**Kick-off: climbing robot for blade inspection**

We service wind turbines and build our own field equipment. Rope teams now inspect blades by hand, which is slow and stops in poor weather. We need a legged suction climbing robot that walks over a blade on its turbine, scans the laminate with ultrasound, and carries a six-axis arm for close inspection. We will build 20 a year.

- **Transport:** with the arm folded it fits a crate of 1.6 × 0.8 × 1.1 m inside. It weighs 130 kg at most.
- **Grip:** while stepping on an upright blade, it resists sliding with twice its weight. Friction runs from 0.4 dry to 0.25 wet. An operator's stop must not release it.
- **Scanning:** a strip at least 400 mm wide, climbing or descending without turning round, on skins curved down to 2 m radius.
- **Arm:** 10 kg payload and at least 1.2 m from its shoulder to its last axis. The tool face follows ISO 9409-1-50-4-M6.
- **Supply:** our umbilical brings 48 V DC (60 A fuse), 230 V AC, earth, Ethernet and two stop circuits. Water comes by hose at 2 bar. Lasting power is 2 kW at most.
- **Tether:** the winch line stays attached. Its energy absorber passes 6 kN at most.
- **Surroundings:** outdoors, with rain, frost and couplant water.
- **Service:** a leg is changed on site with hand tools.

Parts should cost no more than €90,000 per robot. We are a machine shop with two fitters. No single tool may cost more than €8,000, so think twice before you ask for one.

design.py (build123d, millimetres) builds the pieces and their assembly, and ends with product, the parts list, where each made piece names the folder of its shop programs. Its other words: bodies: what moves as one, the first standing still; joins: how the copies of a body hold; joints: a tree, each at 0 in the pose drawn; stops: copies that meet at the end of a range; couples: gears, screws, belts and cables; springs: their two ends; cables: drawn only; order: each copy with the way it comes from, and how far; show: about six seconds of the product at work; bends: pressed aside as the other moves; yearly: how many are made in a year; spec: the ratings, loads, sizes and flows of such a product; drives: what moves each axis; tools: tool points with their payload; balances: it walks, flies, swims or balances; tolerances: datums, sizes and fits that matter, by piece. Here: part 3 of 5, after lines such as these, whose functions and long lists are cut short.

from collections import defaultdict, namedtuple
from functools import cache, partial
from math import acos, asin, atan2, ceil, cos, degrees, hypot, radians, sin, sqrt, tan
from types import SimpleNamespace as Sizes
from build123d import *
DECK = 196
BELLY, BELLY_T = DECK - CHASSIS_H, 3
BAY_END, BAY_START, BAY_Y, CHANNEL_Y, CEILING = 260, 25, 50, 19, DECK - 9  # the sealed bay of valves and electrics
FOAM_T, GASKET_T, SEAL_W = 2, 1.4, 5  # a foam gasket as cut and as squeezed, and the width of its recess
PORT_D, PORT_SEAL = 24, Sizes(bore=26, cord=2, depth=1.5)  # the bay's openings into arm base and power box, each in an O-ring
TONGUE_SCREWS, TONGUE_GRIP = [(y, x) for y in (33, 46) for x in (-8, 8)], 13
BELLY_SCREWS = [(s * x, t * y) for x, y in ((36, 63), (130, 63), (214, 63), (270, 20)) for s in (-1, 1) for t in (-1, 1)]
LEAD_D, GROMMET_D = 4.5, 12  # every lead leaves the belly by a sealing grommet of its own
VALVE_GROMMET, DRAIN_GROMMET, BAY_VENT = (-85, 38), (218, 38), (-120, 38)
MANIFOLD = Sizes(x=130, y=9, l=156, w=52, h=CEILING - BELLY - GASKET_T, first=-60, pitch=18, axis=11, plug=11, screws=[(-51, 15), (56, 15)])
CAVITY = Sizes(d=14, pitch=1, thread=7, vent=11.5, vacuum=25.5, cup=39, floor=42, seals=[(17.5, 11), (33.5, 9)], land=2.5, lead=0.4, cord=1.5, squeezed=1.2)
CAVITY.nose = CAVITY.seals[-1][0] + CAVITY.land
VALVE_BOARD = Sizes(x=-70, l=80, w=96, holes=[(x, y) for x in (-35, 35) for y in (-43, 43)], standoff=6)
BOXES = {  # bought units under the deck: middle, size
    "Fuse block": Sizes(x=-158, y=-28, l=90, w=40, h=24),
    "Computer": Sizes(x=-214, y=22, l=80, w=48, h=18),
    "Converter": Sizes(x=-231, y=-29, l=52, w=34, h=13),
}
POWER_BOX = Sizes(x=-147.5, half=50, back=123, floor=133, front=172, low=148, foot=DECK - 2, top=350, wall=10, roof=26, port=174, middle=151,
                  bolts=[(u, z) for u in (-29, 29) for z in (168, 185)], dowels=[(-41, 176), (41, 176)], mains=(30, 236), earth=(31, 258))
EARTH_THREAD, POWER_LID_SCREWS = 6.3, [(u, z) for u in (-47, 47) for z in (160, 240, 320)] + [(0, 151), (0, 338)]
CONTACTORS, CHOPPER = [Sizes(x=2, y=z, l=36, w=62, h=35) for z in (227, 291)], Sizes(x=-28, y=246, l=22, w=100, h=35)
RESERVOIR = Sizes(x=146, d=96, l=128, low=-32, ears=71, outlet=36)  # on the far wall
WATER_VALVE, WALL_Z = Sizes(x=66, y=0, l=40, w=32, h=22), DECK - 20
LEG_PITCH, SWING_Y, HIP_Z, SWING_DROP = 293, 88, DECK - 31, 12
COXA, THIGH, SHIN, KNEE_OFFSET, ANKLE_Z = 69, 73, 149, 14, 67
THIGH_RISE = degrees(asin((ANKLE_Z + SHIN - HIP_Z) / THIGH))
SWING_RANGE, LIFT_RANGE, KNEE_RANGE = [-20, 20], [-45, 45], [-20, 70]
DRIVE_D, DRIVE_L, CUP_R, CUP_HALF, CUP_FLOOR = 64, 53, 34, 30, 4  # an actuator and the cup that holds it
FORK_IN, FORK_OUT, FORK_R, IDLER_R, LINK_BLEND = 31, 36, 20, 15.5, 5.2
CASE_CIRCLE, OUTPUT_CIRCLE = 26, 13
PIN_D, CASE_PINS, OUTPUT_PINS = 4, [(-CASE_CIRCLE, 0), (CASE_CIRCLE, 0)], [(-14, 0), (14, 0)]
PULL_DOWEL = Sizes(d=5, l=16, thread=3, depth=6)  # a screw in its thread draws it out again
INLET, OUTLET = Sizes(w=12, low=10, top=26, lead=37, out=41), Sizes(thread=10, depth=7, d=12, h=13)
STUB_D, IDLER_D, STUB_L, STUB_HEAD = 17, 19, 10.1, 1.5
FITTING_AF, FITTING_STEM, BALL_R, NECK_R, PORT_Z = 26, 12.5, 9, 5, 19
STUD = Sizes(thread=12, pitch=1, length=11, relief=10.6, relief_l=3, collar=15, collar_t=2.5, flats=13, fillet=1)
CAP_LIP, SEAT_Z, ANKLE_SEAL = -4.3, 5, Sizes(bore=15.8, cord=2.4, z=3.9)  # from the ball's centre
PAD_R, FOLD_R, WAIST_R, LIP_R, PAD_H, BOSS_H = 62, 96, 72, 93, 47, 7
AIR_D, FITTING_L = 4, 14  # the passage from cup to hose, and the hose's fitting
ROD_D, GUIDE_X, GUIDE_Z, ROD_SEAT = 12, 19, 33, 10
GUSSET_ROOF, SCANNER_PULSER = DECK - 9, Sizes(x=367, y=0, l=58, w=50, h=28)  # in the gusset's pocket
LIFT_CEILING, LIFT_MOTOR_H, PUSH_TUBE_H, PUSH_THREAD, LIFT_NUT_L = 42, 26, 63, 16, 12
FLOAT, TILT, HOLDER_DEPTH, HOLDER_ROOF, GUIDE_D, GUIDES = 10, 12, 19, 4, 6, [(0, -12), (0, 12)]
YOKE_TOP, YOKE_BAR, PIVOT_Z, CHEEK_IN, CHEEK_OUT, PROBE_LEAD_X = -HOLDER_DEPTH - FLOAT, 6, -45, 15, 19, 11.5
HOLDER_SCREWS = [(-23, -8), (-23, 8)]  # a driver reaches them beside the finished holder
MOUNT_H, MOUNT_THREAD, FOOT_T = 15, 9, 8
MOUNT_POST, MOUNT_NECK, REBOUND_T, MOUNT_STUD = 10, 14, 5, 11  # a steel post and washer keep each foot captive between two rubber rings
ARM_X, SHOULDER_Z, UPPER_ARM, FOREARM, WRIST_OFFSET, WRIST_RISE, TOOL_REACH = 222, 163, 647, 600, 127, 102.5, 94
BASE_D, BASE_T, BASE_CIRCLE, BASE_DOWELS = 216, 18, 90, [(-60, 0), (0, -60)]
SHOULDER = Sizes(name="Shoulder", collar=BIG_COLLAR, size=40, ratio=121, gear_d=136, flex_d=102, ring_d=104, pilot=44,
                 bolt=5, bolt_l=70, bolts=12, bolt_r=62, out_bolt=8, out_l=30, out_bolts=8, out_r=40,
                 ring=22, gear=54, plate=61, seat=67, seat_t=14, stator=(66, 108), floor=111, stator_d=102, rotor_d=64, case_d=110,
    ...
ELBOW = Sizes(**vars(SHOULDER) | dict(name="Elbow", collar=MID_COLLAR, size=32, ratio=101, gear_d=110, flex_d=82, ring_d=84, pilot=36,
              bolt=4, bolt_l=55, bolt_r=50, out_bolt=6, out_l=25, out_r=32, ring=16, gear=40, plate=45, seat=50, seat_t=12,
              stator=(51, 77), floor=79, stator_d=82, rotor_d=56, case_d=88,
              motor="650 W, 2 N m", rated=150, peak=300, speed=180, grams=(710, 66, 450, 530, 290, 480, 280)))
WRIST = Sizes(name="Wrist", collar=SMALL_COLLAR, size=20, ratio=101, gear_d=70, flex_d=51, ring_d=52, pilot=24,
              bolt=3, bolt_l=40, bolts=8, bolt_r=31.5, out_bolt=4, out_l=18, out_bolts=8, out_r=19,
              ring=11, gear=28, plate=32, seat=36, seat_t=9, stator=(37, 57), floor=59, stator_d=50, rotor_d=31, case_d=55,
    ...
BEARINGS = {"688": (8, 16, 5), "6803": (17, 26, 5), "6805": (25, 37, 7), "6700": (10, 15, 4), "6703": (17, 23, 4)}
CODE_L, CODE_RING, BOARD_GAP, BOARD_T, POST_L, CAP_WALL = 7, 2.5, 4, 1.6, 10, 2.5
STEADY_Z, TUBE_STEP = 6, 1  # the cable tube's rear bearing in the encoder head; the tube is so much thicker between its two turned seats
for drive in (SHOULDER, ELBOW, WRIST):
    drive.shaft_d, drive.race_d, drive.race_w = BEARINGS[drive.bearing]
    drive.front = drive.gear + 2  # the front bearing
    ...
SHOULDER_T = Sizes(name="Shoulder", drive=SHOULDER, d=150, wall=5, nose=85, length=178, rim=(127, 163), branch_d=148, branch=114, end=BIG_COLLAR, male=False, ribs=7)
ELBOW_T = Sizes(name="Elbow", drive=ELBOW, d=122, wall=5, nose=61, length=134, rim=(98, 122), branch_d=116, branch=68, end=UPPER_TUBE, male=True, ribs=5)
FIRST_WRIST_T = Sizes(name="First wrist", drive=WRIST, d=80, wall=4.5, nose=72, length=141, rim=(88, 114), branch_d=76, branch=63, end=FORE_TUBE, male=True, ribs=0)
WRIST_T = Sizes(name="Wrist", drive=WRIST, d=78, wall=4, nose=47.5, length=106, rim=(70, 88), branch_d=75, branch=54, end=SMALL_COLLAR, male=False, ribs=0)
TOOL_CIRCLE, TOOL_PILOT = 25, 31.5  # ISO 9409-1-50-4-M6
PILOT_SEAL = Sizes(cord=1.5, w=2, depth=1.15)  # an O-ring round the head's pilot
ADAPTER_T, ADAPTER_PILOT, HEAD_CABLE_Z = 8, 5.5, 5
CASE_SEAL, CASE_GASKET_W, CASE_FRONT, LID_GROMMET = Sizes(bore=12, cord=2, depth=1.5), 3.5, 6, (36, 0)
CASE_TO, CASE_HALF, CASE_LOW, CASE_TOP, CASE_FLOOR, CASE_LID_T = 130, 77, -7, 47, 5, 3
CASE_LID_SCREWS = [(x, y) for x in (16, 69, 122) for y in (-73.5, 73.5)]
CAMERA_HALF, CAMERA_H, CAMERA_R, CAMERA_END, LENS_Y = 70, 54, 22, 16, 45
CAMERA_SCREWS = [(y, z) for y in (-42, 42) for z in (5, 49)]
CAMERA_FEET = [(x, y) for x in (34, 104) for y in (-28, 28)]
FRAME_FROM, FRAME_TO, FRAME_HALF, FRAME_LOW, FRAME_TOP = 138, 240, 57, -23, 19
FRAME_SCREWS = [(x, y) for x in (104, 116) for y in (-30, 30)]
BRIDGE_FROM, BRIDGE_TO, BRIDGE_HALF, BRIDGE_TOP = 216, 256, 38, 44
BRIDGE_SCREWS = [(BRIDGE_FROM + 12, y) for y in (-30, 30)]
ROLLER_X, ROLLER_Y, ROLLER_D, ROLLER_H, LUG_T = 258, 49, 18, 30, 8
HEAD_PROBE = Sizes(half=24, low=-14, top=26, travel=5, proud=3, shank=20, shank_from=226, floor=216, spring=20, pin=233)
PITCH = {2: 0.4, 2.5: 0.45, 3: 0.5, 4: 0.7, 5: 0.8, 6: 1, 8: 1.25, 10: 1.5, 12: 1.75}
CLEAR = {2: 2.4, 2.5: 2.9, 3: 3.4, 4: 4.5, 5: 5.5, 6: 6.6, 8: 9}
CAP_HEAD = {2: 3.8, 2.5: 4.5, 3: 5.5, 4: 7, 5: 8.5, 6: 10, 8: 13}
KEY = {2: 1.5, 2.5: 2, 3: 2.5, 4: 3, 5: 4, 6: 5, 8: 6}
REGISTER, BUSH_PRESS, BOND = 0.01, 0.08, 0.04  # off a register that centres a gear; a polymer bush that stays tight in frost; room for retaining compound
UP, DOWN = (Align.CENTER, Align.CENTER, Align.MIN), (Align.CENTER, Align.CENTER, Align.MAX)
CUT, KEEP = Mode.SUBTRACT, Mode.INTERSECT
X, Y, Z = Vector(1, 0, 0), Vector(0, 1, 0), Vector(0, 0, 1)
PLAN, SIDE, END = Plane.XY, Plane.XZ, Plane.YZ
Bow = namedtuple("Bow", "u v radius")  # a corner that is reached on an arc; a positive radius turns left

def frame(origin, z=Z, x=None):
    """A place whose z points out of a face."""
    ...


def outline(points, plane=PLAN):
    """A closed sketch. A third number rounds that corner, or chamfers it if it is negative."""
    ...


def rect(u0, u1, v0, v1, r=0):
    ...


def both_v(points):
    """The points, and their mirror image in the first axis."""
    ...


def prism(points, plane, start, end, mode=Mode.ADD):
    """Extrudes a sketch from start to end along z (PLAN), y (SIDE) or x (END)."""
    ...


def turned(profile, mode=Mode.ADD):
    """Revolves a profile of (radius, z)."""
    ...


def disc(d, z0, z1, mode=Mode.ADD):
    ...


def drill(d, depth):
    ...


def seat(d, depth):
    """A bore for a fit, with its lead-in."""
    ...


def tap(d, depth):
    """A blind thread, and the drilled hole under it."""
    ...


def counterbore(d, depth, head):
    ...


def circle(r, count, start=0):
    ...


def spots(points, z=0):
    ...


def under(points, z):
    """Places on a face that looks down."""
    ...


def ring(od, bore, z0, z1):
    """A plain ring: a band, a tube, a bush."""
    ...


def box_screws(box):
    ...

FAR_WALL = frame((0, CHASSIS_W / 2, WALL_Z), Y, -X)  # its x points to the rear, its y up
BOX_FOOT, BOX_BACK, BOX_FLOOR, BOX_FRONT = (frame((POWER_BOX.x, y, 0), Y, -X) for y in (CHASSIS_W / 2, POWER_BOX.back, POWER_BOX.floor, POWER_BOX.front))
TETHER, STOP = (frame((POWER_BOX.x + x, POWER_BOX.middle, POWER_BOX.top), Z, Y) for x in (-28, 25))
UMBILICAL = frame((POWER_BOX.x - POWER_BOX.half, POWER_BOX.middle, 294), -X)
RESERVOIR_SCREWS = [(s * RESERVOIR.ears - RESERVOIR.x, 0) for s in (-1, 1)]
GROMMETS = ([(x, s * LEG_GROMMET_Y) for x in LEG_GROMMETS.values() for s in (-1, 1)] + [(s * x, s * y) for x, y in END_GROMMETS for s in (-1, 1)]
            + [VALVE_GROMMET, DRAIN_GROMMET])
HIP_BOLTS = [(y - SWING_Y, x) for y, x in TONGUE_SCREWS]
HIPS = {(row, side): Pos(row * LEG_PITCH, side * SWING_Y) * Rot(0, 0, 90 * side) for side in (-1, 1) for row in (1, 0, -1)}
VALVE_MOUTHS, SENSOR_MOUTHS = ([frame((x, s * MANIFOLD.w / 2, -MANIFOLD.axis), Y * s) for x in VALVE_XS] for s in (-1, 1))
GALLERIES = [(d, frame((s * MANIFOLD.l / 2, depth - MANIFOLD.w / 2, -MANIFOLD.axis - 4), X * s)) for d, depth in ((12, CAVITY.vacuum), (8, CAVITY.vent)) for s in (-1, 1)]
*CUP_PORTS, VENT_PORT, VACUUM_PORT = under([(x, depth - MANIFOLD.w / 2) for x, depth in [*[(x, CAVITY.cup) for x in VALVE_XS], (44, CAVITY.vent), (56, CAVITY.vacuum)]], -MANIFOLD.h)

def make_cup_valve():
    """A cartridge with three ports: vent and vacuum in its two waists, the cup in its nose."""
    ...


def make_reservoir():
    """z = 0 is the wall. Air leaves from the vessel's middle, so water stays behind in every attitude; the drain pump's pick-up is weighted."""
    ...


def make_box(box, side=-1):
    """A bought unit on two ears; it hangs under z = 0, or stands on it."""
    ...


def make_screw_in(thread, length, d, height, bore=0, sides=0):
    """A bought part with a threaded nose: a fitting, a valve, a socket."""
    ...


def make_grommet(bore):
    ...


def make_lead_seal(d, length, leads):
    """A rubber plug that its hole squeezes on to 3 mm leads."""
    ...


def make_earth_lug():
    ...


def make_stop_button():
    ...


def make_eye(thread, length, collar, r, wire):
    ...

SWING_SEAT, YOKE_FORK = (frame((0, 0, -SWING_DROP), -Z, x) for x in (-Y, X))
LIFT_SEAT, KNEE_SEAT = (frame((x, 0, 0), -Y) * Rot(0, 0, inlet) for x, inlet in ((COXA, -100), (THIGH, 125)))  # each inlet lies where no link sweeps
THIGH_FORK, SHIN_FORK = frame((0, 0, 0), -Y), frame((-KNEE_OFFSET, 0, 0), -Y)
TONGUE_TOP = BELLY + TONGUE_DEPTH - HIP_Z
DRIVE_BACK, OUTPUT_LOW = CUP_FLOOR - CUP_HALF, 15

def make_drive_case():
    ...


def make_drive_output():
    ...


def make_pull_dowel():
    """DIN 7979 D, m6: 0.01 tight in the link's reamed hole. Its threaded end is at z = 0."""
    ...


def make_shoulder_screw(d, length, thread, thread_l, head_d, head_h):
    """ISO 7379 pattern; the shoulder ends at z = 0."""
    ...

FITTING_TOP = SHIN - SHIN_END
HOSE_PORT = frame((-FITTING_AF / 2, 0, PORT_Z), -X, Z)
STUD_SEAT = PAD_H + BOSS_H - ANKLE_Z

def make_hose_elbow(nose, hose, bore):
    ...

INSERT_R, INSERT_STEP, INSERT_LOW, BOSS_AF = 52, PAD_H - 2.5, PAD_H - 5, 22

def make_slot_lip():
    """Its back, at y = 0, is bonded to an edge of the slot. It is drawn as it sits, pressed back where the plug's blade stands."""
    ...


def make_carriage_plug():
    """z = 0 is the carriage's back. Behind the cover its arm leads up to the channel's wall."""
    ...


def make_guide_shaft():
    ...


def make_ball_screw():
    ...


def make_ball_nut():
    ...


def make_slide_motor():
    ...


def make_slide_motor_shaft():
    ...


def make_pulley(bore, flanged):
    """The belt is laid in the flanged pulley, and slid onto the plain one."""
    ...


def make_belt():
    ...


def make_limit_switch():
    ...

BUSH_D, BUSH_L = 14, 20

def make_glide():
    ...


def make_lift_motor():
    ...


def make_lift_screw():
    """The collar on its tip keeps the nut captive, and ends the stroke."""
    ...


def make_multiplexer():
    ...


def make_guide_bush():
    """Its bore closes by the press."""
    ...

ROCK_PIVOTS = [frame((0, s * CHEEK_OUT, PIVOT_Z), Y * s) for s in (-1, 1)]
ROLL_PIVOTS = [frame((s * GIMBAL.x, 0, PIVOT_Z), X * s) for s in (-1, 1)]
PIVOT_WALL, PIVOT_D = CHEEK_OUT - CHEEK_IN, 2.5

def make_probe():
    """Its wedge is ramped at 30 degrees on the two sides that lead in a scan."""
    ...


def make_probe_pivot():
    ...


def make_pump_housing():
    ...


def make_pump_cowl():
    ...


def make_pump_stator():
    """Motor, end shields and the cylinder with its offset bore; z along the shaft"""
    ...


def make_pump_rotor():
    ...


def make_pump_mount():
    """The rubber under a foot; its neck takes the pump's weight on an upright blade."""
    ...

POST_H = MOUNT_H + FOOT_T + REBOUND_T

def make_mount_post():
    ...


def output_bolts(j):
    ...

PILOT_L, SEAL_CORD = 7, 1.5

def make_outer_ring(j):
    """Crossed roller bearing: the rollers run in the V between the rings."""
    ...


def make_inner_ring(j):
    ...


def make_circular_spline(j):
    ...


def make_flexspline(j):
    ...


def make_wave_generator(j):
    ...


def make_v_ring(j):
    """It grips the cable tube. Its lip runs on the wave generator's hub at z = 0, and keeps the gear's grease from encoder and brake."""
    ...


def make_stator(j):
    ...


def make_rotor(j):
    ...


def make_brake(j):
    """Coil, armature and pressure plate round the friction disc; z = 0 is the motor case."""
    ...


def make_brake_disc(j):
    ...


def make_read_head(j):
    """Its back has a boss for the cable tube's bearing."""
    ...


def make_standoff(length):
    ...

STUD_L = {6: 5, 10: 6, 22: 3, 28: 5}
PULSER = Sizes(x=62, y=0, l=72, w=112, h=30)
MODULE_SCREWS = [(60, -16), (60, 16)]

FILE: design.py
def make_case_lid():
    with BuildPart() as part:
        prism(rect(ADAPTER_T, CASE_TO, -CASE_HALF - 1, CASE_HALF + 1, 4), PLAN, 0, CASE_LID_T)
        with spots(CASE_LID_SCREWS + CAMERA_FEET + MODULE_SCREWS, CASE_LID_T):
            drill(CLEAR[3], CASE_LID_T)
        with spots([LID_GROMMET], CASE_LID_T):
            drill(GROMMET_D, CASE_LID_T)
    return part.part


def camera_section(inset):
    return rect(inset - CAMERA_HALF, CAMERA_HALF - inset, inset, CAMERA_H - inset, CAMERA_R - inset)


def make_camera_shell():
    """z = 0 is the lid."""
    rear, front = ADAPTER_T + CAMERA_END, CASE_TO - CAMERA_END
    with BuildPart() as part:
        prism(camera_section(0), END, rear, front)
        prism(camera_section(2.5), END, rear, front, CUT)
        for y, z in CAMERA_SCREWS:
            prism(rect(y - 4, y + 4, z - 4, z + 4, 3), END, rear, front)
        with spots(CAMERA_FEET):
            disc(9, 1, 9)
            disc(2.3, 0, 9, CUT)
        prism(rect(27, front + 5, -21, 21, 5), PLAN, 0, 3, CUT)
        with spots([(x, y) for x in (rear + 20, front - 20) for y in (-53, 53)], 5):  # rain that comes through the grille drains here
            drill(5, 5)
        with Locations(*[frame((x, y, z), X * s) for y, z in CAMERA_SCREWS for x, s in ((rear, -1), (front, 1))]):
            drill(2.3, 12)
        prism(rect(rear + 4, front - 4, -37, 37, 4), PLAN, CAMERA_H - 1, CAMERA_H, CUT)
        for s in (-1, 1):  # a small panel on each side, and the seam along each shoulder
            prism(rect(front - 21, front - 4, 21, 33, 3), SIDE, s * CAMERA_HALF, s * (CAMERA_HALF - 0.8), CUT)
            with Locations(frame(((rear + front) / 2, s * (CAMERA_HALF - CAMERA_R), CAMERA_H - CAMERA_R), (0, s, 1.3)) * Pos(0, 0, CAMERA_R)):
                Box(front - rear, 1, 1.2, mode=CUT)
        with BuildSketch(PLAN.offset(CAMERA_H)):
            with Locations(((rear + front) / 2, 0)), HexLocations(4.3, 10, 8):
                RegularPolygon(3.3, 6, major_radius=False)
        extrude(amount=-3, mode=CUT)
        extrude(outline(camera_section(-1), END.offset(front - 26)) - outline(camera_section(0.6), END.offset(front - 26)) - outline(rect(-40, 40, -5, 60), END.offset(front - 26)), 1, dir=X, mode=CUT)
    return part.part


def camera_end(start, way):
    prism(camera_section(0), END, start, start + way * CAMERA_END)
    prism(camera_section(2.5), END, start, start + way * 4, CUT)
    with Locations(*[frame((start, y, z), X * way) for y, z in CAMERA_SCREWS]):
        disc(8, 0, 5)
        disc(6, 3, CAMERA_END, CUT)
        disc(3.2, 0, 3, CUT)


def make_camera_front():
    with BuildPart() as part:
        camera_end(CASE_TO - CAMERA_END, 1)
        prism([(CASE_TO + 1, 62), Bow(CASE_TO + 1, -62, 220), (CASE_TO + 3, 0)], PLAN, 0, CAMERA_H, CUT)
        with Locations(frame((CASE_TO, 0, CAMERA_H / 2), X)):
            with spots([(-LENS_Y, 0), (LENS_Y, 0)]):
                drill(28, CAMERA_END)
                Cone(14, 20, 9, align=DOWN, mode=CUT)
            drill(22, CAMERA_END)
    return part.part


REAR_SOCKETS = [frame((ADAPTER_T, y, 32), -X) for y in (-LENS_Y - 4, LENS_Y + 4)]


def make_camera_back():
    with BuildPart() as part:
        camera_end(ADAPTER_T + CAMERA_END, -1)
        for y in (-CAMERA_HALF + CAMERA_R + 12, 0, CAMERA_HALF - CAMERA_R - 12):  # seams across its top
            prism(rect(y - 0.5, y + 0.5, CAMERA_H - 0.6, CAMERA_H), END, ADAPTER_T, ADAPTER_T + CAMERA_END, CUT)
        prism(rect(-34, 34, 8, CAMERA_H - 8, 6), END, ADAPTER_T + 3, ADAPTER_T + CAMERA_END, CUT)
        with Locations(*REAR_SOCKETS):
            drill(16, CAMERA_END)
    return part.part


def make_camera_module():
    with BuildPart() as part:
        prism(rect(50, 96, -20, 20), PLAN, 0, 12)
        prism(rect(-60, 60, 12, 38, 6), END, 50, 108)
        with Locations(frame((108, 0, CAMERA_H / 2), X)):
            disc(21, -6, 11)
            with spots([(-LENS_Y, 0), (LENS_Y, 0)]):
                disc(27, -6, 13)
                disc(21, 11, 13, CUT)
        with Locations(*under(MODULE_SCREWS, 0)):
            drill(3, 8)
        prism(rect(54, 94, -20, 20, 4), PLAN, 38, 48)  # its fan
        with Locations((74, 0, 48)):
            drill(37, 8)
            disc(16, -8, -1)
            with PolarLocations(12, 7):
                Box(11, 1.2, 7, rotation=(0, 0, 25), align=DOWN)
    return part.part


POCKET_FLOOR = FRAME_LOW + 6
DISPENSER, PREAMPLIFIER = Sizes(x=186, y=-21, l=44, w=30, h=32), Sizes(x=188, y=21, l=40, w=28, h=26)


def make_probe_frame():
    lug = FRAME_LOW + LUG_T
    with BuildPart() as part:
        prism(rect(FRAME_FROM, FRAME_TO, -FRAME_HALF, FRAME_HALF), PLAN, FRAME_LOW, FRAME_TOP)
        prism(both_v([(FRAME_FROM + 5, 48), (FRAME_FROM, 48), (FRAME_FROM, 38, 4.2), (96, 38, 8)]), PLAN, FRAME_LOW, CASE_LOW)
        for s in (-1, 1):
            prism([(FRAME_TO - 5, s * 30), (FRAME_TO, s * 30), (FRAME_TO, s * (ROLLER_Y - 8), 4.2), (ROLLER_X + 8, s * (ROLLER_Y - 8), 8), (ROLLER_X + 8, s * FRAME_HALF, 8),
                   (FRAME_TO - 5, s * FRAME_HALF)], PLAN, FRAME_LOW, lug)
            prism(rect(FRAME_FROM + 10, FRAME_TO - 20, -10, 8, 3.2), SIDE, s * FRAME_HALF, s * 42, CUT)
            prism(rect(174, 194, s * 42, s * FRAME_HALF), PLAN, FRAME_TOP - 4, FRAME_TOP, CUT)
            prism(rect(BRIDGE_FROM + 1, FRAME_TO - 3, s * 14, s * 39, 6.5), PLAN, FRAME_LOW, HEAD_CABLE_Z, CUT)  # it saves weight
        prism(rect(FRAME_FROM + 10, BRIDGE_FROM - 2, -43, 43, 7), PLAN, POCKET_FLOOR, FRAME_TOP, CUT)
        with Locations(*under(FRAME_SCREWS, FRAME_LOW)):
            counterbore(4, CASE_LOW - FRAME_LOW, 9)
        with spots(BRIDGE_SCREWS, FRAME_TOP):
            tap(4, 10)
        with spots([(ROLLER_X, s * ROLLER_Y) for s in (-1, 1)], lug):
            drill(5, LUG_T)
        with spots(box_screws(DISPENSER) + box_screws(PREAMPLIFIER), POCKET_FLOOR):
            drill(3, 6)
        with Locations(frame((FRAME_FROM, 0, HEAD_CABLE_Z), -X)):
            drill(10, 10)
        with Locations(frame((FRAME_TO, 0, HEAD_CABLE_Z), X)):
            seat(HEAD_PROBE.shank, FRAME_TO - HEAD_PROBE.floor)
            drill(10, FRAME_TO - BRIDGE_FROM + 2)
        with Locations(*under([(HEAD_PROBE.pin, 0)], FRAME_LOW)):
            seat(PIN_D, HEAD_CABLE_Z - FRAME_LOW)
    return part.part


def make_probe_bridge():
    p = HEAD_PROBE
    side = [(BRIDGE_FROM, FRAME_TOP), (FRAME_TO + 0.5, FRAME_TOP), (FRAME_TO + 0.5, FRAME_LOW), (BRIDGE_TO + 6, FRAME_LOW), (BRIDGE_TO + 6, BRIDGE_TOP - 4, 8), (BRIDGE_FROM, BRIDGE_TOP, 3)]
    with BuildPart() as part:
        prism(side, SIDE, -BRIDGE_HALF, BRIDGE_HALF)
        prism([(BRIDGE_TO + 7, BRIDGE_HALF + 1), Bow(BRIDGE_TO + 7, -BRIDGE_HALF - 1, 100), (BRIDGE_TO + 9, 0)], PLAN, FRAME_LOW, BRIDGE_TOP, CUT)
        prism(rect(-p.half - 0.3, p.half + 0.3, p.low - 0.3, p.top + 0.3, 2), END, FRAME_TO + 4, BRIDGE_TO + 6, CUT)
        for x in range(BRIDGE_FROM + 6, BRIDGE_TO - 6, 10):
            prism(rect(x, x + 4, -22, 22, 2), PLAN, BRIDGE_TOP - 8, BRIDGE_TOP, CUT)
        with spots(BRIDGE_SCREWS, BRIDGE_TOP):
            counterbore(4, BRIDGE_TOP - FRAME_TOP, BRIDGE_TOP - FRAME_TOP - 4)
        with Locations(frame((FRAME_TO + 4, 0, HEAD_CABLE_Z), X)):
            drill(p.shank + 1, 4)
    return part.part


def make_head_probe():
    p = HEAD_PROBE
    back = FRAME_TO + 4 + p.travel
    with BuildPart() as part:
        prism(rect(-p.half, p.half, p.low, p.top, 2), END, back, ROLLER_X + ROLLER_D / 2 + p.proud)
        with Locations(frame((p.shank_from, 0, HEAD_CABLE_Z), X)):
            disc(p.shank - 0.1, 0, back - p.shank_from)
            disc(14.6, 0, p.floor + p.spring - p.shank_from, CUT)
        prism(rect(p.pin - PIN_D / 2, p.pin + PIN_D / 2 + p.travel + 0.5, -2.3, 2.3), PLAN, HEAD_CABLE_Z - p.shank / 2, HEAD_CABLE_Z - 7.7, CUT)
    return part.part


def make_probe_spring():
    return ring(14, 11.6, 0, HEAD_PROBE.spring)


def make_roller():
    with BuildPart() as part:
        turned([(3.05, 0, -0.3), (ROLLER_D / 2, 0, -1), (ROLLER_D / 2, ROLLER_H, -1), (3.05, ROLLER_H, -0.3)])
    return part.part


# ================================================================ standard parts
def make_screw(standard, d, length):
    with BuildPart() as part:
        tip = [(0, -length), (d / 2, -length, -0.12 * d)]
        if standard == "ISO4762":
            turned(tip + [(d / 2, 0), (CAP_HEAD[d] / 2, 0), (CAP_HEAD[d] / 2, d, -0.1 * d), (0, d)])
            prism(circle(KEY[d] / sqrt(3), 6), PLAN, 0.45 * d, d, CUT)
        elif standard == "ISO10642":
            turned(tip + [(d / 2, -0.62 * d), (1.12 * d, 0), (0, 0)])
            prism(circle(0.36 * d, 6), PLAN, -0.44 * d, 0, CUT)
        elif standard == "ISO4026":
            turned(tip + [(d / 2, 0), (0, 0)])
            prism(circle(0.29 * d, 6), PLAN, -0.49 * d, 0, CUT)
        else:
            high = 0.55 * d if standard == "ISO7380" else 0.83 * d
            turned(tip + [(d / 2, 0), (0.95 * d, 0), (0.95 * d, 0.15 * high), Bow(0.4 * d, high, 1.1 * d), (0, high)])
            prism(circle(0.36 * d, 6), PLAN, 0.3 * high, high, CUT)
    return part.part


def make_nut():
    with BuildPart() as part:
        prism(circle(10 / sqrt(3), 6), PLAN, 0, 5.2)
        turned([(0, 5.2), (4.7, 5.2), (4.7, 7, -0.7), (0, 7)])
        disc(6, 0, 7, CUT)
    return part.part


def make_dowel(d, length):
    with BuildPart() as part:
        turned([(0, 0), (d / 2, 0, -0.6), (d / 2, length, -0.6), (0, length)])
    return part.part


def make_race(kind, outer):
    bore, od, width = BEARINGS[kind]
    split = bore + 0.32 * (od - bore)
    with BuildPart() as part:
        turned([(split / 2 + 0.2, 0), (od / 2, 0, -0.3), (od / 2, width, -0.3), (split / 2 + 0.2, width)] if outer else rect(bore / 2, split / 2, 0, width))
    return part.part


def make_o_ring(bore, cord):
    with BuildPart() as part:
        Torus((bore + cord) / 2, cord / 2)
    return part.part


# ================================================================ list of pieces
PINK, TURQUOISE, ORANGE, GREY, SILVER, LILAC = (f"{c} paint" for c in ("#f58282", "#62d2d0", "#f08a00", "#8e8e8e", "#b4b4b6", "#9496ab"))
DARK, BLACK, STEEL, DYED = "#343434 paint", "#2c2c2c plastic", "steel", "#62d2d0 anodised"
AL, STRONG_AL, SHEET_AL, CAST_AL, STAINLESS = "aluminium 6061-T6", "aluminium 7075-T6", "aluminium 5052-H32", "aluminium A356", "stainless steel 303"
A4 = "stainless steel 316"
PIECES, SHAPES = {}, {}

def made(name, material, finish, **facts):
    folder = name.lower().replace(" ", "_")
    PIECES[name], SHAPES[name] = dict(folder=folder, material=material, finish=finish, **facts), globals()["make_" + folder]


def bought(name, what, make, finish=None, grams=None, **facts):
    given = {key: value for key, value in dict(finish=finish, grams=grams).items() if value}
    PIECES[name], SHAPES[name] = dict(bought=what, **given, **facts), make


def thread(male, d, place, length, pitch=None):
    """A thread that starts at a place on a face and runs down from it."""
    return {"male": male, "d": d, "pitch": pitch or PITCH[d], "from": point(place), "to": point(place, 0, 0, -length)}


def point(place, x=0, y=0, z=0):
    return [round(v, 3) for v in (place * Pos(x, y, z)).position]


def way(place, local=Z):
    return [round(v, 6) for v in (place * Pos(local)).position - place.position]


def screw(standard, d, length, sealed_in=False):
    """Lists a standard screw the first time it is used; all but tapping screws are fitted with thread lock. Only those sealed in the arm's greased gears aren't stainless."""
    kind = {"ISO4762": "Cap", "ISO10642": "Countersunk", "ISO7380": "Button", "ISO4026": "Set", "TAPPING": "Tapping"}[standard]
    size = f"{d}x{length}" if standard == "TAPPING" else f"M{d}x{length}"
    grade = "12.9" if sealed_in else {"ISO4762": "A4-80", "ISO10642": "A4-70", "ISO7380": "A4-70"}.get(standard, "A4")
    name = f"{kind} screw {size}" + ("" if sealed_in else " A4") + ("" if standard == "TAPPING" else ", thread lock")
    if name not in PIECES:
        bought(name, f"{standard} {size} {grade}", partial(make_screw, standard, d, length), **(dict(finish="blackened steel") if sealed_in else dict(finish=STEEL, material=A4)))
    return name


def screw_in(name, what, finish, grams, nose, length, d, height, pitch=None, **shape):
    bought(name, what, partial(make_screw_in, nose, length, d, height, **shape), finish, grams, threads=[thread(True, nose, Pos(), length, pitch)])


def shoulder_screw(name, d, length, nose, nose_l, head_d, head_h):
    bought(name, f"low head shoulder screw {d} x {length}, M{nose}, stainless", partial(make_shoulder_screw, d, length, nose, nose_l, head_d, head_h), STEEL,
           material="stainless steel 304", threads=[thread(True, nose, Pos(), nose_l)])


CAP, FLAT, BUTTON = "ISO4762", "ISO10642", "ISO7380"

for name, material in (("Chassis", AL), ("Belly cover", SHEET_AL), ("Power box", AL), ("Power lid", SHEET_AL)):
    made(name, material, PINK)
for name in ("Belly gasket", "Manifold gasket", "Power gasket"):
    made(name, "foam", "black rubber")
made("Manifold", AL, "aluminium")
made("Valve board", "FR4", "green plastic")
for box, what, grams in (("Computer", "computer module 24 V 10 W, with Ethernet switch and 3 x CAN", 110), ("Converter", "DC/DC converter 48 V to 24 V 100 W", 70),
                         ("Fuse block", "blade fuse block 58 V, 1 x 40 A, 10 x 7.5 A and 1 x 5 A, with signal terminals", 120)):
    bought(box, what, partial(make_box, BOXES[box]), BLACK, grams)
bought("Safety contactor", "DC contactor 60 A, coil 48 V, with mirror contact", partial(make_box, CONTACTORS[0], 1), BLACK, 150)
bought("Brake chopper", "brake chopper with resistor, 54 V, 30 A at peak, 25 W lasting", partial(make_box, CHOPPER, 1), "aluminium", 130)
bought("Reservoir", "vacuum reservoir and water trap 0.8 l, with check valve, level switch and diaphragm drain pump 24 V 6 W", make_reservoir, "aluminium", 620)
bought("Water valve", "water solenoid valve 24 V 3 W, IP65, with hose coupling and two outlets", partial(make_box, WATER_VALVE, 1), BLACK, 70)
bought("Cup valve", "3/2 cartridge solenoid valve M14 x 1 for vacuum with non-return, 24 V 2 W, open to the cup without power", make_cup_valve, BLACK, 45, threads=[thread(True, CAVITY.d, Pos(), 5, CAVITY.pitch)])
screw_in("Cup filter", "vacuum filter M8 for 6 mm hose", BLACK, 6, 8, 6, 14, 16, bore=AIR_D)
screw_in("Cup sensor", "pressure sensor 0 to -100 kPa, M5", BLACK, 6, 5, 5, 12, 10)
screw_in("Vent silencer", "sintered silencer M8", "bronze", 5, 8, 6, 10, 10, bore=AIR_D)
bought("Vacuum elbow", "push-in elbow M16 for 12 mm hose", partial(make_hose_elbow, 16, 12, 9), "nickel", 45, threads=[thread(True, 16, Pos(), 8, 1.5)])
for _, d in CAVITY.seals:
    bought(f"Valve seal {d}", f"ORING {d - 2.5}x{CAVITY.cord}", partial(make_o_ring, d - 2.5, CAVITY.cord))
bought("Port seal", f"ORING {PORT_SEAL.bore}x{PORT_SEAL.cord}", partial(make_o_ring, PORT_SEAL.bore, PORT_SEAL.cord))
screw_in("Umbilical socket", "hybrid socket of size M40, IP67: 48 V 60 A, 230 V 6 A, leading earth, Ethernet, two stop pairs", "nickel", 280, 36, POWER_BOX.wall, 41, 35, pitch=1.5)
screw_in("Mains gland", "cable gland M12 for 6 mm cord, IP68", "nickel", 12, 12, 6, 15, 10, pitch=1.5, bore=6.2, sides=6)
bought("Stop button", "emergency stop button M20, two break contacts, IP67", make_stop_button, "#c0281e plastic", 35, threads=[thread(True, 20, Pos(), 17, 1.5)])
bought("Tether eye", "swivel eye bolt M12, 10 kN in any direction, stainless", partial(make_eye, 12, 16, 30, 20, 10), STEEL, 120, threads=[thread(True, 12, Pos(), 16)])
for length in STUD_L:
    bought(f"Standoff {length}", f"hexagon standoff M3 x {length}, male and female", partial(make_standoff, length), "nickel", material="brass C360",
           threads=[thread(True, 3, Pos(), STUD_L[length]), thread(False, 3, Pos(0, 0, length), min(7, length - 1))])
for outer in (False, True):  # rain and couplant reach the ball screws' bearings
    bought(f"Bearing 688 {'outer' if outer else 'inner'} ring", "sealed stainless ball bearing 688-2RS, 8 x 16 x 5", partial(make_race, "688", outer), STEEL, material="stainless steel 420")
for kind in (WRIST.bearing, SHOULDER.bearing):  # the arm's are of clearance class C3, as their inner rings are pressed on
    for outer in (False, True):
        bought(f"Bearing {kind} {'outer' if outer else 'inner'} ring", f"BEARING {kind}", partial(make_race, kind, outer))
bought("Grommet", "rubber sealing grommet 12 x 3 for a 4.5 mm lead, IP67", partial(make_grommet, LEAD_D), "black rubber", material="rubber EPDM")
bought("Bay vent", "rubber grommet 12 x 3 with breathing membrane, IP67", partial(make_grommet, 0), "black rubber", material="rubber EPDM")
bought("Earth lug", "toothed ring terminal M4 for 1 mm2", make_earth_lug, "nickel", material="copper")
for d, length in ((4, 8), (4, 20), (6, 16)):  # m6 in a reamed hole, so 0.01 tight, but drawn at their nominal size
    bought(f"Dowel {d}x{length}", f"ISO2338 {d}x{length}", partial(make_dowel, d, length), STEEL, material=A4)
bought("Dowel 12x35", "dowel pin ISO 8734 12 m6 x 35, hardened stainless", partial(make_dowel, 12, 35), STEEL, material="stainless steel 420")  # they hold the tether's box

for name in ("Hip bracket", "Hip yoke", "Thigh", "Shin"):  # anodised under their paint; screws, dowels and bushes are set in sealing paste, which parts them from the aluminium
    made(name, STRONG_AL, PINK)
made("Idler stub", STAINLESS, STEEL)
# The foot's three threads are set with thread sealant, which also locks them.
made("Foot fitting", STRONG_AL, PINK, threads=[thread(True, 10, Pos(0, 0, FITTING_TOP + FITTING_STEM), FITTING_STEM - 2.5), thread(False, 22, Pos(0, 0, 3), 6, 1)])
made("Ball stud", STAINLESS, STEEL, threads=[thread(True, STUD.thread, Pos(0, 0, STUD_SEAT - STUD.relief_l), STUD.length - STUD.relief_l, STUD.pitch)])
made("Socket cap", "phosphor bronze", "bronze", threads=[thread(True, 22, Pos(0, 0, 2), 3.5, 1)])
made("Ball seat", "acetal (POM)", "white plastic")
made("Cup insert", AL, PINK, threads=[thread(False, STUD.thread, Pos(0, 0, PAD_H + BOSS_H), PAD_H + BOSS_H - INSERT_LOW, STUD.pitch)])
made("Suction cup", "rubber NBR", "#f58282 rubber")
# 0.5 N m through 120:1 at 70 per cent gives 42 N m. The driver limits the peak to the gear's 70 N m, and the brake holds 72.
ACTUATOR = ("hollow-shaft servo actuator 64 x 57, 40 N m rated and 70 N m peak at the output: strain wave reducer size 17, 120:1, brushless motor 48 V 100 W, 0.5 N m rated and 1 N m peak, "
            "brake 0.6 N m, absolute encoder, CAN driver, sealed plugs, IP65")
bought("Leg drive case", ACTUATOR, make_drive_case, "#d96f6f paint", 570,
       threads=[thread(False, d, p, depth) for d, depth, where in ((5, 10, [(0, 0)]), (4, 8, circle(CASE_CIRCLE, 4, 45))) for p in under(where, DRIVE_BACK)])
bought("Leg drive output", ACTUATOR, make_drive_output, "#d96f6f paint", 150,
       threads=[*[thread(False, 5, Pos(u, v, FORK_IN), 10) for u, v in circle(OUTPUT_CIRCLE, 4, 45)], thread(False, OUTLET.thread, Pos(0, 0, FORK_IN), OUTLET.depth + 2, 1)])
screw_in("Leg plug", "keyed angle plug with coupling nut M10, 48 V 10 A and CAN, IP67", "#7a3c3c plastic", 6, OUTLET.thread, OUTLET.depth, OUTLET.d, OUTLET.h, pitch=1)
screw_in("Bridge plug", "keyed end plug M10 that turns the CAN line back, IP67", "#7a3c3c plastic", 3, OUTLET.thread, OUTLET.depth, OUTLET.d, FORK_OUT - FORK_IN, pitch=1)
bought("Pull dowel", f"dowel pin DIN 7979 D {PULL_DOWEL.d} m6 x {PULL_DOWEL.l} with extraction thread M{PULL_DOWEL.thread}, hardened stainless", make_pull_dowel, STEEL,
       material="stainless steel 420", threads=[thread(False, PULL_DOWEL.thread, Pos(), PULL_DOWEL.depth)])
bought("Ankle seal", f"ORING {ANKLE_SEAL.bore}x{ANKLE_SEAL.cord}", partial(make_o_ring, ANKLE_SEAL.bore, ANKLE_SEAL.cord))
bought("Idler bush", "stainless-backed PTFE bush 17 x 19 x 5", partial(ring, IDLER_D + 0.04, STUB_D + 0.03, 0, FORK_OUT - FORK_IN), STEEL, 2, material="stainless steel 316")
screw_in("Hose fitting", "push-in fitting M8 for 6 mm hose", "#7a3c3c plastic", 7, 8, 5, 12, FITTING_L, bore=AIR_D)

for name in ("Gusset", "Beam", "Drive end plate", "Idle end plate", "Motor tube", "Carriage", "Probe plate", "Holder frame", "Holder yoke"):
    made(name, AL, TURQUOISE)
made("Lift rod", AL, DYED)
made("Holder gimbal", AL, DYED)
made("End lid", SHEET_AL, TURQUOISE)
made("Channel cover", SHEET_AL, TURQUOISE)
made("Push tube", AL, TURQUOISE, threads=[thread(True, PUSH_THREAD, Pos(0, 0, -3), 11, 2)])  # set with thread lock
made("Holder spring", "stainless spring steel 301", STEEL)
BALL_SCREW, SLIDE_MOTOR = "stainless ball screw 12 x 5 with wipers, ends machined", "brushless gear motor 22 mm, 48 V 100 W, 4.4:1, 0.3 N m, brake, absolute encoder, in-line CAN driver"
LIFT = "lead screw servo Tr8 x 2, stainless, self-locking, flat brushless motor 48 V 30 W 0.15 N m, absolute encoder, CAN driver, IP65"
bought("Guide shaft", "hardened stainless shaft 12 f7", make_guide_shaft, TURQUOISE, material="stainless steel 420")
bought("Tie rod", "hard-anodised aluminium shaft 12 f7", make_guide_shaft, TURQUOISE, material=AL)  # on the beam's inner side, where nothing runs
bought("Glide", "polymer glide button 8 x 3.7, press-in", make_glide, "#3f8f8e plastic", material="acetal (POM)")
# The bush is drawn as sold; pressed in, its bore closes to 12.05, which leaves 0.08 of play on shafts and rods.
bought("Shaft bush", "polymer sleeve bearing 12 x 14 x 20", partial(ring, BUSH_D + BUSH_PRESS, ROD_D + BUSH_PRESS + 0.05, -BUSH_L, 0), "#3f8f8e plastic", material="acetal (POM)")
bought("Ball screw", BALL_SCREW, make_ball_screw, TURQUOISE, 430)
bought("Ball nut", BALL_SCREW, make_ball_nut, STEEL, 70)
bought("Slide motor", SLIDE_MOTOR, make_slide_motor, BLACK, 330, threads=[thread(False, 2, Pos(u, v), 5) for u, v in circle(8.5, 3)])
bought("Slide motor shaft", SLIDE_MOTOR, make_slide_motor_shaft, STEEL, 4)
bought("Motor pulley", "toothed pulley GT2, 20 teeth, bore 4 with a flat, flanged", partial(make_pulley, 4, True), "aluminium", material=AL)
bought("Screw pulley", "toothed pulley GT2, 20 teeth, bore 6 with a flat", partial(make_pulley, 6, False), "aluminium", material=AL)
bought("Belt", "toothed belt GT2, 128 x 6", make_belt, "black rubber", material="rubber CR")
bought("Lid screw, thread lock", "ISO10642 M3x8 A4-70", partial(make_screw, FLAT, 3, 8), TURQUOISE, material=A4)
bought("Carriage plug", "flat overmoulded angle connector for one lead and one 3 mm hose, bonded in", make_carriage_plug, BLACK, 6)
bought("Slot lip", "hollow rubber sealing lip 5.5 x 2.8 with slip coat, cut to length", make_slot_lip, "#3f8f8e rubber", material="rubber EPDM")
bought("Limit switch", "flat inductive limit switch 24 V, 2 mm on aluminium", make_limit_switch, BLACK, 6)
bought("Lift motor", LIFT, make_lift_motor, BLACK, 140)
bought("Lift screw", LIFT, make_lift_screw, STEEL, 43)
bought("Lift nut", LIFT, partial(ring, 14 - BOND, 8.06, -LIFT_NUT_L, 0), "bronze", 11)
bought("Scanner pulser", "phased array pulser and receiver, 8 channels, 48 V 5 W, Ethernet, potted", partial(make_box, SCANNER_PULSER), "aluminium", 150)
bought("Multiplexer", "potted high-voltage multiplexer for 6 probes, with couplant distributor", make_multiplexer, "#24504f plastic", 20)
bought("Probe", "phased array probe 1 MHz with irrigated wedge", make_probe, "#24504f plastic", 30)
bought("Guide bush", "polymer flange bearing 6 x 8 x 20", make_guide_bush, "#3f8f8e plastic", material="acetal (POM)")
shoulder_screw("Holder guide", GUIDE_D, 1 - YOKE_TOP, 4, YOKE_BAR - 0.5, 10, 3)
bought("Probe pivot", "set screw M4 x 6 with dog point, ISO 4028, stainless, with thread lock", make_probe_pivot, STEEL, material="stainless steel 304", threads=[thread(True, 4, Pos(), PIVOT_WALL)])

PUMP = "motor 230 V 750 W with thermal cut-out and dry rotary vane vacuum pump 25 m3/h, 150 mbar, filter, relief valve and silencer"
bought("Pump housing", PUMP, make_pump_housing, GREY, 7500)
bought("Pump cowl", PUMP, make_pump_cowl, GREY, 900)
bought("Pump eye", PUMP, partial(make_eye, 8, 14, 24, 15, 8), GREY, 58)
bought("Pump motor and cylinder", PUMP, make_pump_stator, "cast iron", 11500)
bought("Pump rotor", PUMP, make_pump_rotor, STEEL, 6000)
made("Pump tray", SHEET_AL, "#606664 paint")
MOUNT = "fail-safe anti-vibration mount 22 mm, M6: load ring, rebound ring, stainless post and washer"
bought("Pump mount", MOUNT, make_pump_mount, "black rubber", material="rubber CR")
bought("Rebound ring", MOUNT, partial(ring, 20, MOUNT_POST, 0, REBOUND_T), "black rubber", material="rubber CR")
bought("Rebound washer", MOUNT, partial(ring, 20, 6.4, 0, 2), STEEL, 4)
bought("Mount post", MOUNT, make_mount_post, STEEL, 18, threads=[thread(False, 6, frame((0, 0, 0), -Z), MOUNT_THREAD), thread(True, 6, Pos(0, 0, POST_H + MOUNT_STUD), MOUNT_STUD)])
bought("Lock nut M6", "ISO7040 M6", make_nut, STEEL, material=A4)

made("Arm base", AL, DARK)
made("Socket box", "PA12", BLACK)
bought("Base lead seal", "rubber sealing plug for an 8 mm hole and one 3 mm lead, IP67", partial(make_lead_seal, 8.95, 9, [(0, 0)]), "black rubber", material="rubber EPDM")
bought("Panel socket", "sealed panel socket M12, 8 pins, bonded in", partial(make_screw_in, 15.9, 12, 18, 2), BLACK, 14)
for name in ("Upper arm foot", "Upper arm tube", "Forearm tube"):
    made(name, AL, ORANGE)
made("Elbow", CAST_AL, ORANGE)
made("Tool flange", AL, DARK)
for name in ("Shoulder", "Elbow", "Forearm"):
    made(f"{name} band", "rubber EPDM", "#34363a rubber")
for name in ("Shoulder", "Elbow", "Wrist"):
    made(f"{name} lip band", "rubber CR", "#34363a rubber")
for t in (SHOULDER_T, ELBOW_T, FIRST_WRIST_T, WRIST_T):
    made(f"{t.name} housing", CAST_AL, ORANGE)
    made(f"{t.name} cap", "PA12", BLACK)
    made(f"{t.name} gasket", "foam", "black rubber")
made("Drive board", "FR4", "green plastic")
made("Wrist drive board", "FR4", "green plastic")
for j in (SHOULDER, ELBOW, WRIST):
    for name, material in (("output flange", STRONG_AL), ("cable tube", AL), ("bearing plate", AL), ("motor case", AL)):
        made(f"{j.name} {name}", material, "aluminium")
    made(f"{j.name} motor shaft", "alloy steel 42CrMo4", "blackened steel")
    gear, motor = f"strain wave reducer size {j.size}, {j.ratio}:1, with crossed roller bearing and Oldham coupling", f"frameless motor {j.stator_d} mm, 48 V {j.motor}"
    for (name, what, make, finish), grams in zip((("circular spline", gear, make_circular_spline, STEEL), ("flexspline", gear, make_flexspline, STEEL),
                                                  ("output bearing outer ring", gear, make_outer_ring, STEEL), ("output bearing inner ring", gear, make_inner_ring, STEEL),
                                                  ("wave generator", gear, make_wave_generator, STEEL), ("stator", motor, make_stator, "copper"), ("rotor", motor, make_rotor, STEEL)), j.grams):
        bought(f"{j.name} {name}", what, partial(make, j), finish, grams)
    PIECES[f"{j.name} output bearing inner ring"]["threads"] = [thread(False, j.out_bolt, p, j.ring - 0.3) for p in under(output_bolts(j), 0)]
    bought(f"{j.name} seal", f"ORING {j.pilot - 2.5:g}x{SEAL_CORD}", partial(make_o_ring, j.pilot - 2.5, SEAL_CORD))
for j, grams in ((SHOULDER, 330), (WRIST, 70)):
    brake, encoder = f"power-off brake {j.brake_d} mm, 48 V {j.brake_w} W, {j.hold} N m", f"dual absolute magnetic encoder {j.code_d} mm, 19 bit, with its own ball bearing"
    bought(f"{j.rear} V-ring", f"V-ring seal type A for a shaft of {j.tube[0] + TUBE_STEP} mm", partial(make_v_ring, j), "black rubber", material="rubber NBR")
    bought(f"{j.rear} brake", brake, partial(make_brake, j), "blackened steel", grams)
    bought(f"{j.rear} brake disc", brake, partial(make_brake_disc, j), STEEL, grams // 7)
    bought(f"{j.rear} encoder head", encoder, partial(make_read_head, j), BLACK, grams // 10)
    bought(f"{j.rear} motor encoder ring", encoder, partial(ring, j.code_d, j.shaft_d - 1.96, 0, CODE_RING), STEEL, grams // 25)
    bought(f"{j.rear} output encoder ring", encoder, partial(ring, j.code_d, j.tube[0] + REGISTER, 0, CODE_RING), STEEL, grams // 20)
    for outer in (False, True):
        bought(f"{j.rear} encoder {'outer' if outer else 'inner'} race", encoder, partial(make_race, j.steady, outer), STEEL, material="bearing steel 100Cr6")

for name, finish in (("Head adapter", DARK), ("Head case", GREY), ("Probe frame", LILAC)):
    made(name, AL, finish)
made("Case lid", SHEET_AL, SILVER)
made("Case gasket", "foam", "black rubber")
bought("Case seal", f"ORING {CASE_SEAL.bore}x{CASE_SEAL.cord}", partial(make_o_ring, CASE_SEAL.bore, CASE_SEAL.cord))
bought("Pilot seal", f"ORING {TOOL_PILOT}x{PILOT_SEAL.cord}", partial(make_o_ring, TOOL_PILOT, PILOT_SEAL.cord))
for name, finish in (("Camera shell", SILVER), ("Camera front", SILVER), ("Camera back", SILVER), ("Probe bridge", LILAC)):
    made(name, "PA12", finish)
made("Probe spring", "stainless spring steel 301", STEEL)
made("Roller", "acetal (POM)", "#9496ab plastic")
shoulder_screw("Roller pin", 6, ROLLER_H + 0.4, 5, 7, 10, 3)
bought("Camera module", "stereo camera with projector and potted fan, 24 V 12 W, IP67", make_camera_module, BLACK, 420, threads=[thread(False, 3, p, 8) for p in under(MODULE_SCREWS, 0)])
bought("Camera socket", "sealed panel socket M12 with dust cap, bonded in", partial(make_screw_in, 15.9, 12, 20, 14), SILVER, 22)
screw_in("Head vent", "breathing vent M12 with rain cap", GREY, 12, 12, CASE_FLOOR, 32, 10, pitch=1.5)
bought("Cable bush", "nylon cable bush 10 x 8 x 8, press-in", partial(ring, 10 + BUSH_PRESS, 8, 0, 8), BLACK, material="PA6")
bought("Probe lead seal", "rubber sealing plug for a 10 mm hole and two 3 mm leads, IP67", partial(make_lead_seal, 10.85, CASE_FRONT, [(-2, 0), (2, 0)]), "black rubber", material="rubber EPDM")
bought("Pulser", "phased array pulser and receiver, 48 V 15 W, with Ethernet switch and 24 V outlets, potted", partial(make_box, PULSER, 1), "aluminium", 330)
bought("Couplant dispenser", "couplant dispenser with 25 ml cartridge, 24 V 3 W, IP65", partial(make_box, DISPENSER, 1), "#3a3b44 plastic", 90)
bought("Preamplifier", "probe preamplifier 24 V 1 W, potted", partial(make_box, PREAMPLIFIER, 1), "#3a3b44 plastic", 50)
bought("Head probe", "phased array probe 0.5 MHz with soft wedge", make_head_probe, LILAC, 70)

# ================================================================ places, joints and order of assembly
PLACES, BODIES = defaultdict(list), defaultdict(list, chassis=[])
JOINS, JOINTS, STOPS, COUPLES, DRIVES, SPRINGS, BENDS, CABLES = [], [], [], [], [], [], [], []


def copy(name, body, place):
    PLACES[name].append(place)
    BODIES[body].append(f"{name}-{len(PLACES[name])}")
    return BODIES[body][-1]


class Steps(list):
    """An order of assembly: of the robot, or of a group that is built aside."""

    def put(self, names, place=Pos(), side=Z, travel=60, **how):
        self.append({"put": names, "from": way(place, side), "travel": travel, **how})
        return names

    def fit(self, name, body, place, side=Z, travel=60, **how):
        return self.put([copy(name, body, place)], place, side, travel, **how)[0]

    def several(self, name, body, places, travel=40):
        return self.put([copy(name, body, p) for p in places], places[0], Z, travel)

    def screws(self, kind, body, place, points, z=0):
        return self.several(screw(*kind), body, [place * Pos(u, v, z) for u, v in points], kind[2] + 5)

    def screws_up(self, kind, body, place, points, z=0):
        return self.several(screw(*kind), body, [place * p for p in under(points, z)], kind[2] + 5)

    def wrap(self, name, body, place, how="opened"):
        # "opened" stands for rubber that is stretched or squeezed into place, "wound" for a belt slid on, "poured" for moulding
        self.append({"put": [copy(name, body, place)], "in_place": how})
        return self[-1]["put"][0]

    def group(self, name, steps, place, side=Z, travel=60):
        self.append({"group": name, "steps": steps})
        self.put(["@" + name], place, side, travel)

    def bearing(self, kind, inner_body, outer_body, place, side, travel=30):
        return self.put([copy(f"Bearing {kind} inner ring", inner_body, place), copy(f"Bearing {kind} outer ring", outer_body, place)], place, side, travel)


def joint(name, kind, on, moves, place, axis=Z, **facts):
    JOINTS.append({"name": name, "type": kind, "on": on, "moves": moves, "at": point(place), "axis": way(place, axis), **facts})


def join(a, b, how):
    JOINS.append([a, b, how])


ORDER = Steps()
HERE = Pos()


MANIFOLD_PLACE = Pos(MANIFOLD.x, MANIFOLD.y, CEILING)
RESERVOIR_PLACE, VACUUM_ELBOW = FAR_WALL * Pos(-RESERVOIR.x, 0), MANIFOLD_PLACE * VACUUM_PORT * Rot(0, 0, -90)
SEAL_SUNK = PORT_SEAL.depth - PORT_SEAL.cord / 2


def fit_chassis():
    o, body = ORDER, "chassis"
    chassis = o.fit("Chassis", body, HERE)
    block, place = Steps(), MANIFOLD_PLACE
    block.fit("Manifold", body, place)
    for d, end in GALLERIES:  # these, the valves and all fittings are set with thread sealant
        block.fit(screw("ISO4026", d, 8), body, place * end, Z, 12)
    for k, mouth in enumerate(VALVE_MOUTHS, 1):
        valve = Steps()
        valve.fit("Cup valve", body, place * mouth)
        for depth, d in CAVITY.seals:
            valve.wrap(f"Valve seal {d}", body, place * mouth * Pos(0, 0, -depth))
        block.group(f"valve {k}", valve, place * mouth, Z, 45)
    block.several("Cup sensor", body, [place * mouth for mouth in SENSOR_MOUTHS])
    o.group("manifold", block, HERE, -Z)
    o.screws_up((CAP, 3, 30), body, place, MANIFOLD.screws, -25)  # their heads are bedded in sealant, as their holes lead into the bay
    for name, box in BOXES.items():
        o.fit(name, body, Pos(box.x, box.y, CEILING), -Z)
        o.screws_up((CAP, 3, 8), body, HERE, box_screws(box), CEILING - 3)
    b = VALVE_BOARD
    o.several("Standoff 6", body, [Pos(b.x, 0) * p for p in under(b.holes, CEILING)])
    o.fit("Valve board", body, frame((b.x, 0, CEILING - b.standoff), -Z))
    o.screws_up((BUTTON, 3, 6), body, Pos(b.x, 0), b.holes, CEILING - b.standoff - BOARD_T)
    o.fit("Port seal", body, Pos(ARM_X, 0, DECK - SEAL_SUNK), Z, 10)
    for dowel in (*o.several("Dowel 6x16", body, [Pos(ARM_X + x, y, CEILING) for x, y in BASE_DOWELS]),
                  *o.several("Dowel 12x35", body, [BOX_FOOT * Pos(u, z, -17.5) for u, z in POWER_BOX.dowels])):
        join(dowel, chassis, "press")


def fit_far_wall():
    o, body, b, box, cover = ORDER, "chassis", POWER_BOX, Steps(), Steps()
    o.fit("Reservoir", body, RESERVOIR_PLACE)
    o.screws((CAP, 6, 16), body, FAR_WALL, RESERVOIR_SCREWS, 6)
    o.fit("Water valve", body, FAR_WALL * Pos(WATER_VALVE.x, WATER_VALVE.y))
    o.screws((CAP, 3, 8), body, FAR_WALL, box_screws(WATER_VALVE), 3)
    box.fit("Power box", body, HERE)
    box.fit("Port seal", body, BOX_FOOT * Pos(0, b.port, SEAL_SUNK), -Z, 10)
    for name, place in (("Tether eye", TETHER), ("Stop button", STOP), ("Umbilical socket", UMBILICAL), ("Mains gland", BOX_BACK * under([b.mains], 0)[0])):
        box.fit(name, body, place)
    box.fit("Earth lug", body, BOX_FLOOR * Pos(*b.earth) * Rot(0, 0, -90))
    box.screws((BUTTON, 4, 6), body, BOX_FLOOR, [b.earth], 0.8)
    for name, unit in (*[("Safety contactor", unit) for unit in CONTACTORS], ("Brake chopper", CHOPPER)):
        box.fit(name, body, BOX_FLOOR * Pos(unit.x, unit.y))
        box.screws((CAP, 3, 8), body, BOX_FLOOR, box_screws(unit), 3)
    o.group("power box", box, HERE, Y)
    o.screws((CAP, 8, 75), body, BOX_FLOOR, b.bolts)  # their heads are bedded in sealant, as their holes lie outside the port's O-ring
    lid = cover.fit("Power lid", body, BOX_FRONT)
    join(cover.fit("Power gasket", body, BOX_FRONT * Pos(0, 0, -FOAM_T), -Z, 10), lid, "glue")
    o.group("power lid", cover, HERE, Y, 20)
    o.screws((BUTTON, 3, 8), body, BOX_FRONT, POWER_LID_SCREWS, BELLY_T)


def close_belly():
    """Last, when all leads are drawn through their grommets and plugged in."""
    o, body, cover, low = ORDER, "chassis", Steps(), BELLY - BELLY_T
    sheet = cover.fit("Belly cover", body, Pos(0, 0, low))
    for name, place in (("Belly gasket", Pos(0, 0, BELLY)), ("Manifold gasket", Pos(MANIFOLD.x, MANIFOLD.y, BELLY))):
        join(cover.fit(name, body, place, Z, 10), sheet, "glue")
    cover.several("Grommet", body, [Pos(x, y, low) for x, y in GROMMETS], 10)
    cover.fit("Bay vent", body, Pos(*BAY_VENT, low), Z, 10)
    o.group("belly", cover, HERE, -Z)
    o.screws_up((BUTTON, 4, 10), body, HERE, BELLY_SCREWS, low)
    o.several("Cup filter", body, [MANIFOLD_PLACE * port for port in CUP_PORTS])
    o.fit("Vent silencer", body, MANIFOLD_PLACE * VENT_PORT)
    o.fit("Vacuum elbow", body, VACUUM_ELBOW)


def fit_actuator(o, name, on, moves, place, fork, axis, span):
    """Seats a leg's actuator in its cup."""
    case, output = o.put([copy("Leg drive case", on, place), copy("Leg drive output", moves, fork)], place, Z, 65)
    o.screws_up((FLAT, 4, 10), on, place, circle(CASE_CIRCLE, 4, 45), -CUP_HALF)
    joint(name, "hinge", on, moves, place, axis, range=span)
    DRIVES.append({"joint": name, "by": [case, output], "rated": 40, "peak": 70, "speed": 30, "brake": True})


def fit_fork(o, name, on, moves, place, fork, plug):
    """Slides a link's fork over the actuator, and fixes both cheeks."""
    link = o.fit(name, moves, place, X, 70)
    for dowel in o.several("Pull dowel", moves, [place * fork * Pos(u, v, FORK_OUT) for u, v in OUTPUT_PINS], 20):
        join(dowel, link, "press")
    o.screws((FLAT, 5, 12), moves, place * fork, circle(OUTPUT_CIRCLE, 4, 45), FORK_OUT)
    join(o.fit("Idler bush", moves, place * fork * Pos(0, 0, -FORK_OUT), -Z, 15), link, "press")
    back = place * fork * frame((0, 0, DRIVE_BACK), -Z)
    o.fit("Idler stub", on, back, Z, 20)
    o.screws((FLAT, 5, 20), on, back, [(0, 0)], STUB_L + STUB_HEAD)
    o.fit(plug, moves, place * fork * Pos(0, 0, FORK_IN), Z, 20)


def fit_leg(n, row, side):
    o = Steps()
    hip = HIPS[row, side] * Pos(0, 0, HIP_Z)
    thigh = hip * Pos(COXA, 0, 0) * Rot(0, -THIGH_RISE, 0)
    shin = thigh * Pos(THIGH, 0, 0) * Rot(0, THIGH_RISE, 0) * Pos(KNEE_OFFSET, 0, 0)
    ankle = shin * Pos(0, 0, -SHIN)
    pad = ankle * Pos(0, 0, -ANKLE_Z)
    b = Sizes(**{link: f"{link} {n}" for link in ("hip", "thigh", "shin", "foot")})
    o.fit("Hip bracket", "chassis", hip)
    fit_actuator(o, f"hip swing {n}", "chassis", b.hip, hip * SWING_SEAT, hip * YOKE_FORK, -Z, SWING_RANGE)
    fit_fork(o, "Hip yoke", "chassis", b.hip, hip, YOKE_FORK, "Leg plug")
    fit_actuator(o, f"hip lift {n}", b.hip, b.thigh, hip * LIFT_SEAT, thigh * THIGH_FORK, Z, LIFT_RANGE)
    fit_fork(o, "Thigh", b.hip, b.thigh, thigh, THIGH_FORK, "Leg plug")
    fit_actuator(o, f"knee {n}", b.thigh, b.shin, thigh * KNEE_SEAT, shin * SHIN_FORK, Z, KNEE_RANGE)
    fit_fork(o, "Shin", b.thigh, b.shin, shin, SHIN_FORK, "Bridge plug")
    o.fit("Foot fitting", b.shin, ankle, -Z, 20)
    o.fit("Hose fitting", b.shin, ankle * HOSE_PORT, Z, 10)
    o.fit("Ball seat", b.shin, ankle, -Z, 20)
    seal = o.fit("Ankle seal", b.shin, ankle * Pos(0, 0, ANKLE_SEAL.z), -Z, 20)
    stud = o.fit("Ball stud", b.foot, ankle, -Z, 25)
    o.fit("Socket cap", b.shin, ankle, -Z, 30)
    cup = Steps()
    insert = cup.fit("Cup insert", b.foot, pad)
    join(cup.wrap("Suction cup", b.foot, pad, "poured"), insert, "overmould")
    o.group(f"cup {n}", cup, pad, -Z, 25)
    joint(f"ankle {n}", "ball", b.shin, b.foot, ankle, range=[-20, 20], holds_by=[seal, stud], after={f"hip lift {n}": 40})
    ORDER.group(f"leg {n}", o, hip, X, 80)
    ORDER.screws_up((CAP, 6, 25), "chassis", hip, HIP_BOLTS, TONGUE_TOP - TONGUE_GRIP)
    return Sizes(n=n, row=row, side=side, body=b, hip=hip, thigh=thigh, shin=shin, ankle=ankle, pad=pad)

def fit_holder(o, n, on, place, lift):
    h, g, yoke_body, gimbal_body, probe_body = Steps(), Steps(), f"yoke {n}", f"gimbal {n}", f"probe {n}"
    holder = h.fit("Holder frame", on, place)
    bushes = h.several("Guide bush", on, [place * Pos(u, v) for u, v in GUIDES], 25)
    for bush in bushes:
        join(bush, holder, "press")
    spring = h.fit("Holder spring", on, place * Pos(0, 0, YOKE_TOP), -Z, 35)
    yoke = h.fit("Holder yoke", yoke_body, place, -Z, 25)
    guides = h.several("Holder guide", yoke_body, [place * Pos(u, v, YOKE_TOP) for u, v in GUIDES], 45)
    gimbal, probe = g.fit("Holder gimbal", gimbal_body, place), g.fit("Probe", probe_body, place, -Z, 25)
    for pivot in ROLL_PIVOTS:
        g.fit("Probe pivot", gimbal_body, place * pivot, Z, 10)
    h.group(f"gimbal {n}", g, place, -Z, 25)
    for pivot in ROCK_PIVOTS:
        h.fit("Probe pivot", yoke_body, place * pivot, Z, 10)
    o.group(f"holder {n}", h, place, -Z, 15)
    o.screws_up((CAP, 3, 10), on, place, HOLDER_SCREWS, -HOLDER_ROOF)
    joint(f"float {n}", "slide", on, yoke_body, place * Pos(0, 0, YOKE_TOP), range=[0, FLOAT])
    STOPS.extend([{"joint": f"float {n}", "at": 0, "between": [guides[0], bushes[0]]}, {"joint": f"float {n}", "at": FLOAT, "between": [yoke, holder]}])
    for name, bodies, axis, pair in ((f"rock {n}", (yoke_body, gimbal_body), Y, [gimbal, yoke]), (f"roll {n}", (gimbal_body, probe_body), X, [probe, gimbal])):
        joint(name, "hinge", *bodies, place * Pos(0, 0, PIVOT_Z), axis, range=[-TILT, TILT], holds_by="load", after={lift: 20})
        STOPS.extend({"joint": name, "at": at, "between": pair} for at in (-TILT, TILT))
    SPRINGS.append({"copy": spring, "from": [on, point(place, 0, 0, -HOLDER_ROOF)], "to": [yoke_body, point(place, 0, 0, YOKE_TOP)]})
